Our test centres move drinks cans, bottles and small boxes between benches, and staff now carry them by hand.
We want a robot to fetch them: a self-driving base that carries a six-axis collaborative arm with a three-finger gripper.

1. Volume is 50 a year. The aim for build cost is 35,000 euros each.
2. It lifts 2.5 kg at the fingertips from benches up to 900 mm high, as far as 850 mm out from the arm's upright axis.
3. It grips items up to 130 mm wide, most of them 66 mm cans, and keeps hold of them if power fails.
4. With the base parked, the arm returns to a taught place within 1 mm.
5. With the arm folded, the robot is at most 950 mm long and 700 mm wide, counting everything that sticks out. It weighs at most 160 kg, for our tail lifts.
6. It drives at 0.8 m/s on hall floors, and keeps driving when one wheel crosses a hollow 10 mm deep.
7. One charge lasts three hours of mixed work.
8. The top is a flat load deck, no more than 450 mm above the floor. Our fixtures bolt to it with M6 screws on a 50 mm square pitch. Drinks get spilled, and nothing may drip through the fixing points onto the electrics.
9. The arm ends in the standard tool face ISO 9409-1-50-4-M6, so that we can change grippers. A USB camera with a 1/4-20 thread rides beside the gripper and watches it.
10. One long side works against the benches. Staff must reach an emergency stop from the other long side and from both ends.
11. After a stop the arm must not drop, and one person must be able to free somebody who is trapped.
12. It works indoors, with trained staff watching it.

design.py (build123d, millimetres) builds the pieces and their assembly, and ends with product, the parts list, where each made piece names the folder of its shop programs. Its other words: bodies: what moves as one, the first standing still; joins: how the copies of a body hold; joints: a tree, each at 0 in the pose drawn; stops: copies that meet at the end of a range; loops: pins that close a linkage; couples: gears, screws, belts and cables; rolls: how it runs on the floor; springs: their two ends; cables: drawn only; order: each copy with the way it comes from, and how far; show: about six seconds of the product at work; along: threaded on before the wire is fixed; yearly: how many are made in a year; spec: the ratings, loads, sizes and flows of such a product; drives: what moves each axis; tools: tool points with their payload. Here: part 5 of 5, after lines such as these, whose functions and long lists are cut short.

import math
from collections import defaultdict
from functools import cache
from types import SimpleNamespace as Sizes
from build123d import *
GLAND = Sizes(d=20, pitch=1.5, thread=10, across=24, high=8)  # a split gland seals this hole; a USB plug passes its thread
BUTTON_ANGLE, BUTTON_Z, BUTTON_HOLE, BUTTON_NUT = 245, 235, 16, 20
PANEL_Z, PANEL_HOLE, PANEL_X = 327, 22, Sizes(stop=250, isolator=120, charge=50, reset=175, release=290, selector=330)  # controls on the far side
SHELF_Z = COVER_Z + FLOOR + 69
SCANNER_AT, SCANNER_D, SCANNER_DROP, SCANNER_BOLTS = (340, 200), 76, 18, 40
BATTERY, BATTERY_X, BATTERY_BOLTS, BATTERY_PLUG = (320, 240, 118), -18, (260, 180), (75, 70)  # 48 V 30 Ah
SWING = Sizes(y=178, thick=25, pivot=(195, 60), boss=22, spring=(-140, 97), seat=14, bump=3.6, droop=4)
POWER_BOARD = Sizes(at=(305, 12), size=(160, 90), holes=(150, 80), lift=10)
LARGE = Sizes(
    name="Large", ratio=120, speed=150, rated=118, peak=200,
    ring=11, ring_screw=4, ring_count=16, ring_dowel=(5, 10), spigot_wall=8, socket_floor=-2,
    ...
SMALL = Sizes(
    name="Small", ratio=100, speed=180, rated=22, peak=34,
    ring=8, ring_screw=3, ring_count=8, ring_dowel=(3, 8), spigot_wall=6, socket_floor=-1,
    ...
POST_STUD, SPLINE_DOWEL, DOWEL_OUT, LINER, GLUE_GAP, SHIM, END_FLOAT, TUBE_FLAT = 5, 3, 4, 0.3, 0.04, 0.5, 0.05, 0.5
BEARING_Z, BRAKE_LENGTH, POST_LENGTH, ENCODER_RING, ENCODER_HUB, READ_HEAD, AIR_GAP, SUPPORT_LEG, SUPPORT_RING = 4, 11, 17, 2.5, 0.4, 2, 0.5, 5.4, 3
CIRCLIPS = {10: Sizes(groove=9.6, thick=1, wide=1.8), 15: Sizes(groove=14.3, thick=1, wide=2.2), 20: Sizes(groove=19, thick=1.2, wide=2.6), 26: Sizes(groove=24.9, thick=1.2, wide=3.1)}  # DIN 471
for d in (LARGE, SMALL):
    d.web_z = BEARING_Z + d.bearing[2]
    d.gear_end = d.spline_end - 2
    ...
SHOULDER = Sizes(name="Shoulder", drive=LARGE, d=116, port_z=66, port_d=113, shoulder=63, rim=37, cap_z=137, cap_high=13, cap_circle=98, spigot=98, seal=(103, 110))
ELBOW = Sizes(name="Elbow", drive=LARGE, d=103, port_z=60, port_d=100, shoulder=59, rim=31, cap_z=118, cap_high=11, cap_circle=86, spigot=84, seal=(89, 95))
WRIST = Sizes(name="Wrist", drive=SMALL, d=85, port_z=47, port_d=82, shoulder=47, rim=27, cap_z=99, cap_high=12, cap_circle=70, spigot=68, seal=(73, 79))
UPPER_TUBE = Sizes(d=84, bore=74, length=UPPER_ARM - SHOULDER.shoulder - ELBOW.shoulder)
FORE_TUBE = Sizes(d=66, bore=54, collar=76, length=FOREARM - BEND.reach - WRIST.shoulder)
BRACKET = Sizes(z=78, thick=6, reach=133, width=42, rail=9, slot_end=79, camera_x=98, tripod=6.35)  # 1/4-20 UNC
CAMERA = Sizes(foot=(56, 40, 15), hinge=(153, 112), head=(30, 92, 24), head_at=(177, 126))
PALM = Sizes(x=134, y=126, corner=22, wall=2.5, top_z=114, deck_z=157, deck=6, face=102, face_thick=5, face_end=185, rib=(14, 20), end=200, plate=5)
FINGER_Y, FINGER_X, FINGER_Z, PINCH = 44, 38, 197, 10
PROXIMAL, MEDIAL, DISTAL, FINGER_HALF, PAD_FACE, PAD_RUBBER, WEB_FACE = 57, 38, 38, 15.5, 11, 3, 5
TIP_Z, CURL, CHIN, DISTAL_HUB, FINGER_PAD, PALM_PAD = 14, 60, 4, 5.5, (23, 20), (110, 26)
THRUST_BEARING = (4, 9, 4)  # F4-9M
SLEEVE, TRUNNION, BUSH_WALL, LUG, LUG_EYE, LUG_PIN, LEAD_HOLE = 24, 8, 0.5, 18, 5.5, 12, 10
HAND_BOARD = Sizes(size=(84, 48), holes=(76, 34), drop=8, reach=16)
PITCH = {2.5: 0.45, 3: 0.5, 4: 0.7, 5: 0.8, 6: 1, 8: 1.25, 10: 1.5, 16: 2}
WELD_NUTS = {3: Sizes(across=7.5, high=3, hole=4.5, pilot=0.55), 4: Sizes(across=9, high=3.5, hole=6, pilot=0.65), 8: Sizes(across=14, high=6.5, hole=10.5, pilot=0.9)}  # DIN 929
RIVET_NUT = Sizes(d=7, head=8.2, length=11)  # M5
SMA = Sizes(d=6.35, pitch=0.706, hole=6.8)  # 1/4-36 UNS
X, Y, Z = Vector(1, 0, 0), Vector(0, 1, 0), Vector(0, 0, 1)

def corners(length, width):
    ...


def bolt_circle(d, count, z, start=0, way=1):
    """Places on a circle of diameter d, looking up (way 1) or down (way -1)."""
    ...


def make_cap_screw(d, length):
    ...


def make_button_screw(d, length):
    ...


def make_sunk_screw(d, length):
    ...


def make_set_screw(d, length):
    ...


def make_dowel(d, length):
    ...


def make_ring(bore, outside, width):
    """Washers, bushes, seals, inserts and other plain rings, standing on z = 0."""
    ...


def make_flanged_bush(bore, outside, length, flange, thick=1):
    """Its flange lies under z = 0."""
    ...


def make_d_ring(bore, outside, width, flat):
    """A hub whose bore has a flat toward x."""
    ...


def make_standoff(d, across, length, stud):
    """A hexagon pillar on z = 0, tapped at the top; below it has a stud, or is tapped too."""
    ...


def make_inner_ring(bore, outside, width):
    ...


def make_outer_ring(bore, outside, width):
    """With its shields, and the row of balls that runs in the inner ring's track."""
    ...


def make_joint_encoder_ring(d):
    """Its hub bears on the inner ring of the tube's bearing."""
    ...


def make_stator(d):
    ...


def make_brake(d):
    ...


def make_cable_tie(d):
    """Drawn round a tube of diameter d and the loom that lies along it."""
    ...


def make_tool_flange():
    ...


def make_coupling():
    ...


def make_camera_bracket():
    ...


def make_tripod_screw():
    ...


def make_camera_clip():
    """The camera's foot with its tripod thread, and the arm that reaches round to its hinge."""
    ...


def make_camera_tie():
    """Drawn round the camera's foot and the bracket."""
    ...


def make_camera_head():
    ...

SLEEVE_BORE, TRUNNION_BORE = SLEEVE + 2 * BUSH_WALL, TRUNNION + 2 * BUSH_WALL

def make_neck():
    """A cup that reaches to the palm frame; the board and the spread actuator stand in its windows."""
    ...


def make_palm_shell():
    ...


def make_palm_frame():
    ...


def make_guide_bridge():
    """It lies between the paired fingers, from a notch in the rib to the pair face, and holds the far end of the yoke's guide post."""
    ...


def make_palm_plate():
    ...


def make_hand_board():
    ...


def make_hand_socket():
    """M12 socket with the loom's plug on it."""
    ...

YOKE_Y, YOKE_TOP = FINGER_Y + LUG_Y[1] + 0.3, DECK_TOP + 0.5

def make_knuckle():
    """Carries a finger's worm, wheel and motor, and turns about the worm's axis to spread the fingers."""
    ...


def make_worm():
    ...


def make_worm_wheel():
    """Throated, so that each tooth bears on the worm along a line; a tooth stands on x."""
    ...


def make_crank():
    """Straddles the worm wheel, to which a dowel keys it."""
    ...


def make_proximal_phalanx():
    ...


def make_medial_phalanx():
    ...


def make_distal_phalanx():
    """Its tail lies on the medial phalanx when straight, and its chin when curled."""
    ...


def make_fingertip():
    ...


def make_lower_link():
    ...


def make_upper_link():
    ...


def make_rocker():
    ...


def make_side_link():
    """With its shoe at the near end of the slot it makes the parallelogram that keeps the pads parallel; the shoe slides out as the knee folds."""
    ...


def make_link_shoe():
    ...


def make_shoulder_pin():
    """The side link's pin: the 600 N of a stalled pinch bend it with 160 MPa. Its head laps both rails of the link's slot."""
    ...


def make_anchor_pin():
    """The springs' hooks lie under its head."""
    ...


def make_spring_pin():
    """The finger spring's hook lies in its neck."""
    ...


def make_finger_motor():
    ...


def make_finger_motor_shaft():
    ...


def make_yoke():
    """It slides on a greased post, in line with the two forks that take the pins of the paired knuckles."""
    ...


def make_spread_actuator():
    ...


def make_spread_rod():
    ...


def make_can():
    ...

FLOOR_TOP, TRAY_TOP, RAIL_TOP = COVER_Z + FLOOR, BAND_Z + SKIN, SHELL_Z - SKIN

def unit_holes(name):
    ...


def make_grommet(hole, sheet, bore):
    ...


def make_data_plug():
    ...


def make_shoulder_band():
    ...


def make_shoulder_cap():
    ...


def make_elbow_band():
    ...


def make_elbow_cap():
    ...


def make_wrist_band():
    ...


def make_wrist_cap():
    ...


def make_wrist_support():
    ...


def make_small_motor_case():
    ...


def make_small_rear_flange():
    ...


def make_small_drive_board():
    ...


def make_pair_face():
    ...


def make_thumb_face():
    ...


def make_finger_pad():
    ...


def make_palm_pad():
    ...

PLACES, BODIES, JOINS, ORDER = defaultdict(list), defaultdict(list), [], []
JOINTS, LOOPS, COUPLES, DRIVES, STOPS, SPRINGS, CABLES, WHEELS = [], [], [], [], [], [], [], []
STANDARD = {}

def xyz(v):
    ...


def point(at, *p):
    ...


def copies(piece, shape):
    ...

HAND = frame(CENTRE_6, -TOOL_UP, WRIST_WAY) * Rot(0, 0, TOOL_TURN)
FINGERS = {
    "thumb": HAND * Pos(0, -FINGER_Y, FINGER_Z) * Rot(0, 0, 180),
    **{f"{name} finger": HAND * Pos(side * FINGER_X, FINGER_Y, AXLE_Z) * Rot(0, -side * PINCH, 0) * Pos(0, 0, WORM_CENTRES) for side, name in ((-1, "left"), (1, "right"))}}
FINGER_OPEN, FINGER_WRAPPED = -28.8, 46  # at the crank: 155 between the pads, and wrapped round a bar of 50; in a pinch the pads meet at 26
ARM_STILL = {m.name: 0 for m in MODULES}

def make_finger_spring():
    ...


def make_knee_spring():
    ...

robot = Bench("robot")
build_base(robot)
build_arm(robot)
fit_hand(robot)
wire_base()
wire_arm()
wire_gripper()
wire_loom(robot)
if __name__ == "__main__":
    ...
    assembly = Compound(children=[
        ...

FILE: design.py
        *copies("Small ball bearing inner", make_inner_ring(*SMALL.ball)),  # Small ball bearing inner
        *copies("Small ball bearing outer", make_outer_ring(*SMALL.ball)),  # Small ball bearing outer
        *copies("Small motor case", make_small_motor_case()),  # Small motor case
        *copies("Small shaft seal", make_ring(SMALL.land, SMALL.shaft_seal, 3)),  # Small shaft seal
        *copies("Small nose seal", make_ring(*SMALL.nose_seal)),  # Small nose seal
        *copies("Small stator", make_stator(SMALL)),  # Small stator
        *copies("Small bearing shim", make_ring(SMALL.ball[1] - 4, SMALL.ball[1] - 0.1, SHIM)),  # Small bearing shim
        *copies("Small rear flange", make_small_rear_flange()),  # Small rear flange
        *copies("Cap screw M3x50", make_cap_screw(3, 50)),  # Cap screw M3x50
        *copies("Small brake hub", make_d_ring(SMALL.land, SMALL.brake_hub, BRAKE_LENGTH - 1, SMALL.flat)),  # Small brake hub
        *copies("Small brake", make_brake(SMALL)),  # Small brake
        *copies("Cap screw M2.5x12", make_cap_screw(2.5, 12)),  # Cap screw M2.5x12
        *copies("Small motor encoder ring", make_ring(SMALL.ring_seat, SMALL.encoder, ENCODER_RING)),  # Small motor encoder ring
        *copies("Small drive board", make_small_drive_board()),  # Small drive board
        *copies("Small joint encoder ring", make_joint_encoder_ring(SMALL)),  # Small joint encoder ring
        *copies("Wrist support", make_wrist_support()),  # Wrist support
        *copies("Sunk screw M3x12", make_sunk_screw(3, 12)),  # Sunk screw M3x12
        *copies("Shoulder band", make_shoulder_band()),  # Shoulder band
        *copies("Shoulder cap", make_shoulder_cap()),  # Shoulder cap
        *copies("Button screw M3x12", make_button_screw(3, 12)),  # Button screw M3x12
        *copies("Elbow band", make_elbow_band()),  # Elbow band
        *copies("Elbow cap", make_elbow_cap()),  # Elbow cap
        *copies("Button screw M3x10", make_button_screw(3, 10)),  # Button screw M3x10
        *copies("Wrist band", make_wrist_band()),  # Wrist band
        *copies("Wrist cap", make_wrist_cap()),  # Wrist cap
        *copies("Tool flange", make_tool_flange()),  # Tool flange
        *copies("Dowel 6x12", make_dowel(6, 12)),  # Dowel 6x12
        *copies("Camera bracket", make_camera_bracket()),  # Camera bracket

        *copies("Camera clip", make_camera_clip()),  # Camera clip
        *copies("Camera head", make_camera_head()),  # Camera head
        *copies("Tripod screw", make_tripod_screw()),  # Tripod screw
        *copies("Camera tie", make_camera_tie()),  # Camera tie
        *copies("Set screw M5x8", make_set_screw(5, 8)),  # Set screw M5x8
        *copies("Coupling", make_coupling()),  # Coupling
        *copies("Sunk screw M6x16", make_sunk_screw(6, 16)),  # Sunk screw M6x16
        *copies("Palm frame", make_palm_frame()),  # Palm frame
        *copies("Lead grommet", make_grommet(LEAD_HOLE, PALM.deck, 4)),  # Lead grommet
        *copies("Sleeve bush", make_flanged_bush(SLEEVE, SLEEVE_BORE, PALM.rib[1] - PALM.rib[0], SLEEVE + 4)),  # Sleeve bush
        *copies("Spread actuator", make_spread_actuator()),  # Spread actuator
        *copies("Spread rod", make_spread_rod()),  # Spread rod
        *copies("Cap screw M3x8", make_cap_screw(3, 8)),  # Cap screw M3x8
        *copies("Knuckle", make_knuckle()),  # Knuckle
        *copies("Finger motor", make_finger_motor()),  # Finger motor
        *copies("Finger motor shaft", make_finger_motor_shaft()),  # Finger motor shaft
        *copies("Thrust bearing", make_ring(*THRUST_BEARING)),  # Thrust bearing
        *copies("Worm", make_worm()),  # Worm
        *copies("Set screw M3x3", make_set_screw(3, 3)),  # Set screw M3x3
        *copies("Dowel 3x8", make_dowel(3, 8)),  # Dowel 3x8
        *copies("Dowel 5x12", make_dowel(5, 12)),  # Dowel 5x12
        *copies("Crank", make_crank()),  # Crank
        *copies("Worm wheel", make_worm_wheel()),  # Worm wheel
        *copies("Dowel 3x14", make_dowel(3, 14)),  # Dowel 3x14
        *copies("Lower link", make_lower_link()),  # Lower link
        *copies("Dowel 3x10", make_dowel(3, 10)),  # Dowel 3x10
        *copies("Rocker", make_rocker()),  # Rocker
        *copies("Upper link", make_upper_link()),  # Upper link
        *copies("Distal phalanx", make_distal_phalanx()),  # Distal phalanx
        *copies("Spring pin", make_spring_pin()),  # Spring pin
        *copies("Medial phalanx", make_medial_phalanx()),  # Medial phalanx
        *copies("Dowel 3x24", make_dowel(3, 24)),  # Dowel 3x24
        *copies("Proximal phalanx", make_proximal_phalanx()),  # Proximal phalanx
        *copies("Dowel 5x30", make_dowel(5, 30)),  # Dowel 5x30
        *copies("Dowel 3x30", make_dowel(3, 30)),  # Dowel 3x30
        *copies("Side link", make_side_link()),  # Side link
        *copies("Link shoe", make_link_shoe()),  # Link shoe
        *copies("Knee spring", make_knee_spring()),  # Knee spring
        *copies("Shoulder pin", make_shoulder_pin()),  # Shoulder pin
        *copies("Anchor pin", make_anchor_pin()),  # Anchor pin
        *copies("Finger spring", make_finger_spring()),  # Finger spring
        *copies("Fingertip", make_fingertip()),  # Fingertip
        *copies("Cap screw M3x10", make_cap_screw(3, 10)),  # Cap screw M3x10
        *copies("Finger pad", make_finger_pad()),  # Finger pad
        *copies("Yoke", make_yoke()),  # Yoke
        *copies("Guide bridge", make_guide_bridge()),  # Guide bridge
        *copies("Dowel 8x45", make_dowel(8, 45)),  # Dowel 8x45
        *copies("Pair face", make_pair_face()),  # Pair face
        *copies("Trunnion bush", make_flanged_bush(TRUNNION, TRUNNION_BORE, PALM.face_thick, TRUNNION + 4)),  # Trunnion bush
        *copies("Thumb face", make_thumb_face()),  # Thumb face
        *copies("Palm plate", make_palm_plate()),  # Palm plate
        *copies("Sunk screw M3x10", make_sunk_screw(3, 10)),  # Sunk screw M3x10
        *copies("Palm pad", make_palm_pad()),  # Palm pad
        *copies("Hand board pillar", make_standoff(3, 5.5, HAND_BOARD.drop, 5)),  # Hand board pillar
        *copies("Hand board", make_hand_board()),  # Hand board
        *copies("Palm shell", make_palm_shell()),  # Palm shell
        *copies("Hand socket", make_hand_socket()),  # Hand socket
        *copies("Button screw M3x8", make_button_screw(3, 8)),  # Button screw M3x8
        *copies("Neck", make_neck()),  # Neck
        *copies("Dowel 4x10", make_dowel(4, 10)),  # Dowel 4x10
        *copies("Cap screw M4x45", make_cap_screw(4, 45)),  # Cap screw M4x45
        *copies("Button screw M4x12", make_button_screw(4, 12)),  # Button screw M4x12
        *copies("Can", make_can()),  # Can
        *copies("Data plug", make_data_plug()),  # Data plug
        *copies("Upper tie", make_cable_tie(UPPER_TUBE.d)),  # Upper tie
        *copies("Forearm tie", make_cable_tie(FORE_TUBE.d)),  # Forearm tie
    ])


def made(material, finish, *names, **more):
    return {name: {"folder": name.lower().replace(" ", "_"), "material": material, "finish": finish, **more} for name in names}


def bought(name, finish, grams, material="steel", **more):
    return {"bought": name, "finish": finish, "material": material, "grams": grams, **more}


def thread(d, start, end, male=False, pitch=None):
    return {"male": male, "d": d, "pitch": pitch or PITCH[d], "from": xyz(start), "to": xyz(end)}


def pillar(d, length, stud, grams):
    low = thread(d, (0, 0, 0), (0, 0, -stud), True) if stud else thread(d, (0, 0, 0), (0, 0, 3 * d))
    return bought(f"hexagon standoff M{d} x {length}", "zinc steel", grams, threads=[low, thread(d, (0, 0, length), (0, 0, length - min(3 * d, length - 1)))])


def base_threads(name):
    return [thread(3, (*p, 0), (*p, 8)) for p in unit_holes(name)]


def drive_parts(d, gear, ball, tail, motor, brake, grams):
    """What is bought for one size of joint; grams: in the order of the pieces."""
    encoder = f"absolute magnetic encoder ring {d.encoder} mm, 19 bit"
    tapped_ring = [thread(d.out_screw, at.position, at.position + Z * (d.bearing[2] - 1.5)) for at in bolt_circle(d.out_circle, d.count, BEARING_Z)]
    parts = [
        ("circular spline", gear, "steel", {}), ("flexspline", gear, "steel", {}), ("wave generator", gear, "steel", {}),
        ("roller bearing outer", gear, "steel", {}), ("roller bearing inner", gear, "steel", {"threads": tapped_ring}), ("ball bearing outer", ball, "steel", {}), ("ball bearing inner", ball, "steel", {}),
        ("stator", motor, "copper", {}), ("rotor", motor, "blackened steel", {}), ("brake", brake, "blackened steel", {}), ("brake hub", brake, "steel", {}),
        ("motor encoder ring", encoder, "dark grey plastic", {}), ("joint encoder ring", encoder + ", on a hub with a flat", "dark grey plastic", {}),
        ("shaft seal", f"rotary shaft seal NBR {d.land} x {d.shaft_seal} x 3", "black rubber", {"material": "rubber NBR"}),
        ("bearing shim", f"shim rings for a {d.ball[1]} mm bearing, chosen to suit", "steel", {}),
        ("tube bearing outer", tail, "steel", {}), ("tube bearing inner", tail, "steel", {}),
        ("tube liner", f"slit polyamide sleeve {d.tube_bore} mm, wall {LINER}", "white plastic", {"material": "PA6", "flexible": True}),
        ("nose seal", "rotary shaft seal NBR {} x {} x {}".format(*d.nose_seal), "black rubber", {"material": "rubber NBR"})]
    return {f"{d.name} {piece}": bought(name, finish, g, **more) for (piece, name, finish, more), g in zip(parts, grams)}


ANODISED = "#17181b anodised aluminium"
BLACK, DARK, BLUE, GREY, SILVER = "#17181b paint", "#2b2d33 plastic", "#3b6fd0 plastic", "#9b9d9f paint", "aluminium"
SIZES, HOUSINGS = ("Large", "Small"), ("Shoulder", "Elbow", "Wrist")
COVER_SCREWS = ("Button screw M5x8", "Sunk screw M4x10")
PANEL_THREAD = [thread(PANEL_HOLE, (0, 0, 0), (0, 0, -14), True, 1)]
PIECES = {
    **made("mild steel S235", BLACK, "Floor plate", "Caster beam", "Post", "Long rail", "Cross rail", "Deck pad", "Hatch strip", "Electronics tray", "Battery cradle", "Hanger", "Adapter plate"),
    **made("aluminium 5052-H32", SILVER, "Drawer"),
    **made("steel DC01", BLACK, "Shell top", "Near band", "Far band", "Front hatch", "Rear hatch", "Skirt", "Front cover", "Rear cover", "Deck frame", "Deck rim", "Scanner shelf", "Scanner bracket"),
    **made("aluminium 6061-T6", ANODISED, "Grid plate"),
    **made("aluminium 6061-T6", SILVER, "Swing arm", "Spring seat", "Foot", "Wrist flange", "Tool flange", "Fingertip", "Small motor case", "Small rear flange", "Guide bridge"),
    **made("aluminium 6061-T6", GREY, "Upper tube", "Forearm tube"),
    **made("steel C45", GREY, "Elbow flange"),
    **made("steel C45", "nickel", "Shoulder flange"),
    **made("aluminium 6061-T6", ANODISED, "Coupling", "Camera bracket", "Neck", "Palm frame", "Pair face", "Thumb face", "Palm plate"),
    **made("aluminium 7075-T6", ANODISED, "Knuckle", "Crank", "Proximal phalanx", "Medial phalanx", "Distal phalanx", "Lower link", "Upper link", "Yoke"),
    **made("aluminium A356", BLACK, *[f"{h} housing" for h in HOUSINGS]),
    **made("aluminium A356", GREY, "Elbow bend"),
    **made("steel C45", "blackened steel", "Rocker", "Side link", "Link shoe", "Torsion bar", "Spring guide", "Large motor case", "Large rear flange"),
    **made("alloy steel 42CrMo4", "steel", "Worm", "Shoulder pin", "Anchor pin", *[f"{s} rotor shaft" for s in SIZES]),
    **made("phosphor bronze", "bronze", "Worm wheel"),
    **made("stainless steel 304", "stainless steel", *[f"{s} cable tube" for s in SIZES]),
    **made("spring steel", "steel", "Wheel spring", "Finger spring", "Knee spring"),
    **made("PA12", BLUE, *[f"{h} cap" for h in HOUSINGS]),
    **made("PA12", DARK, *[f"{h} {p}" for h in HOUSINGS for p in ("band", "support")]),
    **made("PA12", "#1c1d21 plastic", "Palm shell"),
    **made("rubber NBR", "black rubber", "Finger pad", "Palm pad"),
    **made("acrylic", "clear", "Light window"),
    **made("FR4", "green plastic", "Large drive board", "Small drive board", "Hand board", "Power board"),
    # The large brake holds 240 N m at the joint, twice what the level arm and its load ask.
    **drive_parts(
        LARGE, "hollow-shaft strain wave reducer size 25 with crossed roller output bearing, 120:1, 204 N m peak", "ball bearing 6806 30 x 42 x 7", "ball bearing 6704 20 x 27 x 4",
        "frameless motor 68 mm, 48 V, 0.11 N m/A, 12 A rated, 20 A peak, 3000 rpm", "spring-applied brake 48 V, 2 N m, over-excited: 24 W to release, 6 W to hold",
        (180, 85, 110, 380, 275, 17, 9, 290, 90, 170, 30, 10, 12, 2, 1, 4, 2, 4, 3)),
    **drive_parts(
        SMALL, "hollow-shaft strain wave reducer size 17 with crossed roller output bearing, 100:1, 70 N m peak", "BEARING 6803", "ball bearing 6700 10 x 15 x 3",
        "frameless motor 48 mm, 48 V, 0.07 N m/A, 4.3 A rated, 6.5 A peak, 3000 rpm", "spring-applied brake 48 V 5 W, 0.4 N m",
        (70, 35, 50, 205, 92, 5, 3, 105, 30, 70, 10, 5, 6, 1, 0.5, 0.9, 0.5, 1.5, 1)),
    **{f"{h.name} seal": bought(f"rotary shaft seal NBR {h.seal[0]} x {h.seal[1]} x 3", "black rubber", grams, "rubber NBR") for h, grams in ((SHOULDER, 8), (ELBOW, 6), (WRIST, 4))},
    **{f"Circlip {d}": bought(f"circlip DIN 471 {d} x {CIRCLIPS[d].thick}", "blackened steel", grams) for d, grams in ((10, 0.4), (15, 0.7), (20, 1.3), (26, 2))},
    # Cap and set screws are class 12.9, and the sunk screws of the arm's rings 10.9; all screws of arm, gripper and running gear go in with thread locker, and the deck frame's M4 screws with thread sealant.
    **{piece: {"bought": name, "finish": "steel" if "Dowel" in piece else "blackened steel" if piece in COVER_SCREWS or piece[:3] in ("Cap", "Set") else "zinc steel" if piece[:4] == "Sunk" else "stainless steel"} for piece, name in STANDARD.items()},
    **{f"Weld nut M{d}": bought(f"weld nut DIN 929 M{d}", "steel", grams, threads=[thread(d, (0, 0, 0), (0, 0, WELD_NUTS[d].high))]) for d, grams in ((3, 1), (4, 1.6), (8, 6))},
    "Rivet nut M5": bought("countersunk blind rivet nut M5", "zinc steel", 1.7, threads=[thread(5, (0, 0, 0), (0, 0, -RIVET_NUT.length))]),
    "Buffer": bought("rubber buffer ring 12 x 26 x 6", "black rubber", 3, "rubber"),
    "Drawer stud": bought("shoulder screw M4, shoulder 6 x 3.2", "zinc steel", 4, threads=[thread(4, (0, 0, 0), (0, 0, -6), True)]),
    "Insert M3": {"bought": "INSERT M3x4"},
    "Axle nut": bought("thin nut M16 x 1.5", "zinc steel", 18, threads=[thread(16, (0, 0, 0), (0, 0, 8), pitch=1.5)]),
    "Stop washer": bought("large washer 8.4 x 30 x 2.5", "zinc steel", 13),
    "Joint pillar": pillar(3, POST_LENGTH, POST_STUD, 3),
    "Board pillar": pillar(3, POWER_BOARD.lift, 6, 2),
    "Hand board pillar": pillar(3, HAND_BOARD.drop, 5, 2),
    "Shelf pillar": pillar(5, SHELF_Z - FLOOR_TOP, 0, 25),
    "Power socket": bought("bottom-entry board socket, three keyed 3 mm poles, 35 A each", "black plastic", 3, "PA6"),
    "Power plug": bought("keyed 3 mm bullet plug, 35 A; the CAN pair's has two poles", "black plastic", 0.8, "brass"),
    "Arm socket": bought("bulkhead socket 22 mm with keyed angle plug, 2 power poles 40 A and 2 signal poles", "black plastic", 30, "PA6", threads=PANEL_THREAD),
    "Battery plug": bought("keyed battery plug, 2 power poles 75 A and 2 charging poles 20 A", "#8a8d90 plastic", 70, "PC"),
    "Lead socket": bought("board socket with keyed plug, 6 poles of 3 A, 2 mm pitch", "white plastic", 1, "PA6"),
    "Read head": bought("magnetic encoder read head 3.3 V, SPI", "black plastic", 0.3, "PA6"),
    "Pivot bush": bought("flanged plain bearing bush 20 x 24 x 10, flange 28 x 2, oiled sintered bronze", "bronze", 12, "bronze"),
    "Hub stator": bought(HUB := "hub servo motor 6.5 inch, 48 V 250 W, 9 N m rated, 24 N m peak, with encoder and parking brake", "steel", 2200,
                         threads=[thread(16, (0, 0, 1 - SWING.thick), (0, 0, -SWING.thick - 12), True, 1.5)]),
    "Hub wheel": bought(HUB, SILVER, 1300, "aluminium"),
    "Tyre": bought(HUB, "black rubber", 300, "rubber"),
    "Caster plate": bought(CASTOR := "twin-wheel AGV swivel castor 100 mm, trail 20, 150 kg", "zinc steel", 330),
    "Caster fork": bought(CASTOR, "zinc steel", 520),
    "Caster wheels": bought(CASTOR, "dark grey plastic", 380, "PA6"),
    "Battery": bought("lithium iron phosphate battery 48 V 30 Ah, 15 cells, with protection board, thermistor and 60 A fuse", "#27406e paint", 16500,
                      threads=[thread(6, (*p, 0), (*p, 12)) for p in corners(*BATTERY_BOLTS)]),
    "Arm controller": bought("arm controller 48 V DC, 30 A, CAN, with brake chopper and torque-off input", "#c9ccd0 paint", 2600, "aluminium", threads=base_threads("Arm controller")),
    "Computer": bought("fanless industrial computer 12 V 45 W", "#3a3d42 paint", 1900, "aluminium", threads=base_threads("Computer")),
    "Router": bought("wireless router 12 V 4 W, two SMA leads", "#3a3d42 paint", 150, "aluminium"),
    "Inertial unit": bought("inertial measurement unit 5 V, USB", "#b02a20 paint", 40, "aluminium"),
    "Wheel driver": bought("two-axis servo driver 48 V, 2 x 15 A, 30 A peak, CAN, with torque-off input", "#25272b paint", 450, "aluminium"),
    "Converter 24 V": bought("DC converter 48 V to 24 V, 150 W", SILVER, 520, "aluminium"),
    "Converter 12 V": bought("DC converter 48 V to 12 V and 5 V, 100 W", SILVER, 260, "aluminium"),
    "Safety relay": bought("programmable two-channel safety relay 24 V 2 W, with delayed contacts 6 A, feedback, reset and watchdog inputs", "#e3c21b plastic", 190, "PA6"),
    "First contactor": bought("DC contactor 48 V 100 A with mirror contact, coil 24 V 4 W, ahead of the precharge", "black plastic", 350, "PA6"),
    "Second contactor": bought("DC contactor 48 V 100 A with mirror contact, coil 24 V 4 W, across the precharge", "black plastic", 350, "PA6"),
    "Precharge resistor": bought("aluminium-clad resistor 10 ohm 50 W", "brass", 40, "aluminium"),
    "Precharge relay": bought("force-guided DC relay 60 V 6 A with mirror contact, coil 24 V 0.7 W", "black plastic", 35, "PA6"),
    "Release converter": bought("DC converter 48 V to 48 V, 100 W, with soft start and a current limit of 2.1 A", SILVER, 140, "aluminium"),
    "Scanner": bought("laser scanner 360 degrees, 25 m, 5 V 3 W", "black plastic", 190, "ABS", threads=[thread(3, (*p, 0), (*p, 6)) for p in corners(SCANNER_BOLTS, SCANNER_BOLTS - 4)]),
    "Light bar": bought("LED light bar 24 V 4 W", "white plastic", 40, "PC"),
    "Floor grommet": bought("rubber grommet 32 mm, for 5 mm plate", "black rubber", 3, "rubber"),
    "Tray grommet": bought("rubber grommet 32 mm, for 2 mm sheet", "black rubber", 2, "rubber"),
    "Data gland": bought("low split cable gland M20 x 1.5 with flat seal, for one 6 mm cable", "black plastic", 8, "PA6", threads=[thread(GLAND.d, (0, 0, 0), (0, 0, -GLAND.thread), True, GLAND.pitch)]),
    "Wire sleeve": bought("rubber sleeve 5 x 6.6 x 12", "black rubber", 0.2, "rubber"),  # filled with silicone sealant once the wires are through
    "Lead grommet": bought("split rubber grommet 10 mm, for 6 mm plate", "black rubber", 0.7, "rubber"),
    "Antenna": bought("rod antenna 2.4 GHz with SMA bulkhead connector", "black plastic", 16, "ABS", threads=[thread(SMA.d, (0, 0, 0), (0, 0, -10), True, SMA.pitch)]),
    "Antenna nut": bought("SMA bulkhead nut", "brass", 0.5, "brass", threads=[thread(SMA.d, (0, 0, 0), (0, 0, 2.5), pitch=SMA.pitch)]),
    "Stop button": bought("emergency stop button 22 mm, two break contacts 24 V", "#c0281e plastic", 60, "PA6", threads=PANEL_THREAD),
    "Reset button": bought("push button 22 mm, 24 V", "#2a6fc4 plastic", 40, "PA6", threads=PANEL_THREAD),
    "Release button": bought("guarded hold-to-run button 22 mm, a make contact 60 V 6 A and a break contact", "#e3c21b plastic", 50, "PA6", threads=PANEL_THREAD),
    "Axis selector": bought("key switch 22 mm, off and seven places, a contact 60 V 6 A and three coded contacts", "zinc steel", 70, "PA6", threads=PANEL_THREAD),
    "Isolator": bought("battery isolator switch 22 mm, 60 V 63 A", "#c0281e plastic", 70, "PA6", threads=PANEL_THREAD),
    "Charge socket": bought("charging socket 22 mm, 60 V 20 A", "zinc steel", 40, "zinc", threads=PANEL_THREAD),
    "Panel nut": bought("panel nut M22 x 1", "zinc steel", 6, threads=[thread(PANEL_HOLE, (0, 0, 0), (0, 0, 4), pitch=1)]),
    "Power button": bought("push button 16 mm, 24 V", "stainless steel", 18, threads=[thread(BUTTON_HOLE, (0, 0, 0), (0, 0, -12), True, 1)]),
    "Button nut": bought("ring nut M16 x 1", "zinc steel", 3.5, threads=[thread(BUTTON_HOLE, (0, 0, 0), (0, 0, 4), pitch=1)]),
    "Thrust bearing": bought("thrust ball bearing F4-9M, 4 x 9 x 4", "steel", 1.3),
    "Sleeve bush": bought("flanged plain bearing bush 24 x 25 x 7, polymer", "dark grey plastic", 0.5, "acetal (POM)"),
    "Trunnion bush": bought("flanged plain bearing bush 8 x 9 x 6, polymer", "white plastic", 0.2, "acetal (POM)"),
    "Spring pin": bought("spring anchor pin with neck, 3 x 22", "steel", 1.1),
    "Finger motor": bought(FINGER_DRIVE := "planetary gear motor 20 mm with encoder, 24 V 0.5 A, 0.4 N m rated, 0.85 N m peak at 1 A, 240 rpm free", "steel", 62),
    "Finger motor shaft": bought(FINGER_DRIVE, "steel", 1.6),
    "Spread actuator": bought(RAM := "self-locking linear actuator 22 mm with steel screw and thrust bearings, 24 V 0.3 A, 100 N rated, 200 N peak, holds 1200 N", "steel", 72),
    "Spread rod": bought(RAM, "steel", 10, threads=[thread(4, (0, 0, YOKE_TOP), (0, 0, YOKE_TOP - 12))]),
    "Hand socket": bought("M12 panel socket with plug, 5 poles, 24 V 4 A", "#44566e plastic", 24, "PA6"),
    "Camera clip": bought(WEBCAM := "USB camera 5 V 2 W on a friction hinge that tilts 45 degrees", "#202227 plastic", 80, "ABS",
                          threads=[thread(BRACKET.tripod, (BRACKET.camera_x, 0, BRACKET.z), (BRACKET.camera_x, 0, BRACKET.z - CAMERA.foot[2]), pitch=1.27)]),
    "Camera head": bought(WEBCAM, "#202227 plastic", 70, "ABS"),
    "Tripod screw": bought("button screw 1/4-20 UNC x 1/2", "zinc steel", 5, threads=[thread(BRACKET.tripod, (0, 0, 0), (0, 0, -12.7), True, 1.27)]),
    "Can": bought("drink can 330 ml", "#e4e4e6 paint", 350, "aluminium", prop=True),
    "Camera tie": bought("cable tie 2.5 x 150", "black plastic", 0.5, "PA6", flexible=True),
    "Upper tie": bought("cable tie 3.6 x 400", "black plastic", 2, "PA6", flexible=True),
    "Forearm tie": bought("cable tie 3.6 x 300", "black plastic", 1.5, "PA6", flexible=True),
    "Data plug": bought("USB plug and socket, in line", "#2a6fc4 plastic", 15, "PVC"),
}


SET_DOWN = {**ARM_STILL, "shoulder": 1.8, "elbow": -10.4, "wrist 1": -10.8, "wrist 2": -1.5}


def grip(crank):
    """While nothing presses on a finger, its springs keep knee and tip on their stops."""
    return {joint: angle for name in FINGERS for joint, angle in ((name, crank), (f"{name} fold", 0), (f"{name} tip", 0))}


product = {
    "name": "Mobile manipulator: six-axis collaborative arm with three-finger gripper on a self-driving base",
    "yearly": 50,
    "pieces": {name: piece for name, piece in PIECES.items() if PLACES[name]},
    "bodies": dict(BODIES),
    "joins": JOINS,
    # The arm's ranges are the controller's, which also keeps the links off the deck and off each other.
    "joints": JOINTS,
    "stops": STOPS,
    "loops": LOOPS,
    "couples": COUPLES,
    "springs": SPRINGS,
    "drives": DRIVES,
    "tools": [{"on": "Palm plate-1", "at": xyz(point(HAND, 0, 0, FINGER_Z + PROXIMAL + MEDIAL + TIP_Z)), "payload_kg": 2.5}],
    # The wheel driver ramps at 1.5 m/s2 (60 N m of pitch), and holds the base to 0.25 m/s while the tool is outside the deck's outline.
    "rolls": {"along": [1, 0, 0], "wheels": WHEELS},
    # Rails
    #   48 V, 60 A peak: battery (60 A fuse) > battery plug > isolator > power board, by pairs of 6 mm2 silicone wires.
    #   48 V switched: power board > first contactor > second contactor > fuses > arm controller (30 A) and wheel driver (30 A), by like pairs.
    #     The precharge relay and its resistor lie in series across the second contactor. The relay closes with the first contactor: 5 A flow in, and no more.
    #     After 0.3 s the second contactor closes and the relay opens.
    #   48 V release, 2 A: 5 A fuse > axis selector > release button > release converter > diode on the power board > the switched rail.
    #   Arm bus, 32 A with all six axes at their rating: arm controller > arm socket in the foot > the large boards, by 2.5 mm2 FEP wires and 35 A plugs.
    #     The controller allows more only for a second. The wrists take 6 A, 9 A peak, by 1.5 mm2 wires, and each small board has a 10 A fuse at its inlet.
    #   24 V, 6 A: converter on a 5 A fuse > both light bars and the safety relay, whose contacts feed the coils of contactors and precharge relay, and the gripper.
    #   12 V and 5 V, 8 A: converter on a 5 A fuse > computer > router, scanners, inertial unit, camera.
    # Drives and inputs
    #   Large motors (20 A peak): the bridge on each joint's drive board, by three 1.5 mm2 leads with 35 A plugs. Small motors (6.5 A peak): a three-phase lead, two 3 A poles a phase.
    #   Joint brakes: the drive board's brake switch, by a two-core lead; they close when the 48 V is cut.
    #   Motor and joint encoders: read heads on the two faces of the drive board.
    #   Drive boards: +48 V, return and a CAN pair, chained from board to board through the hollow shafts.
    #     Each wire comes with its own plug, and they pass the bores one after another; the last board's free socket takes the bus terminator.
    #   Hub motors with their encoders and brakes: the wheel driver, by one cable through each axle.
    #   Finger motors (1 A peak, the limit of their bridges) with their encoders, and the spread actuator: the gripper's board, by the outer loom's two-core leads
    #     (red: +24 V and RS-485 A; black: return and B). The data pair comes from the computer to the safety relay's through terminals.
    #   Camera: the computer, by the blue USB cable in the loom. Scanners, inertial unit, router, wheel driver and arm controller: a data cable each.
    #     Both computers have their sockets toward the rear hatch.
    #   Three stop buttons: two break contacts each on the safety relay, which also trips when the computer's watchdog pulse stays out.
    #     It has arm and wheels brake by their motors, and after 0.4 s opens their torque-off lines, both contactors and the gripper's supply; brakes and worms then hold.
    #     One channel works the first contactor, the other the second contactor and the precharge relay, so either alone cuts the arm's 48 V and closes its brakes.
    #     It starts again only on the reset button, and only if the mirror contacts show all three open, the selector off and the release button out.
    #   Brake release, to push arm or base off a person: the key chooses the wheels or one axis, and trips the safety relay, which passes the choice to the drives.
    #     While the button is held the converter feeds the drives' logic (25 W) and that one brake (24 W) at the full 48 V; all other brakes stay shut.
    #     The shorted motor damps the axis, and its board shuts the brake again if the joint sinks by half a degree, so the arm can be lifted but can't fall.
    #   Power button: the computer's start input. Charging socket: the battery's protection board. There is no fan.
    # Behind the column the gripper's leads and the camera's cable hang in loops, for the whole range of base and shoulder
    "cables": CABLES,
    "order": ORDER + robot.steps,
    "show": [
        {"move": {"roll": 300, **grip(0)}, "seconds": 1.2},
        {"move": {"base": -95, "shoulder": -25, "elbow": 30, "wrist 1": 5}, "seconds": 1.3},
        {"move": {"wrist 2": 35, "wrist 3": 90}, "seconds": 1},
        {"move": ARM_STILL, "seconds": 1.3},
        {"move": SET_DOWN, "seconds": 0.7},
        {"move": {**SET_DOWN, **grip(FINGER_OPEN), "spread": 4}, "seconds": 0.8},
    ],
    # The mass is an estimate: 24 kg of arm, 2.8 kg of gripper and camera, and about 98 kg of base.
    "spec": {"grams": 125000, "volts": 48, "mates": [["Tool flange-1", "PCD 50"], ["Camera clip-1", "1/4-20"]]},
}
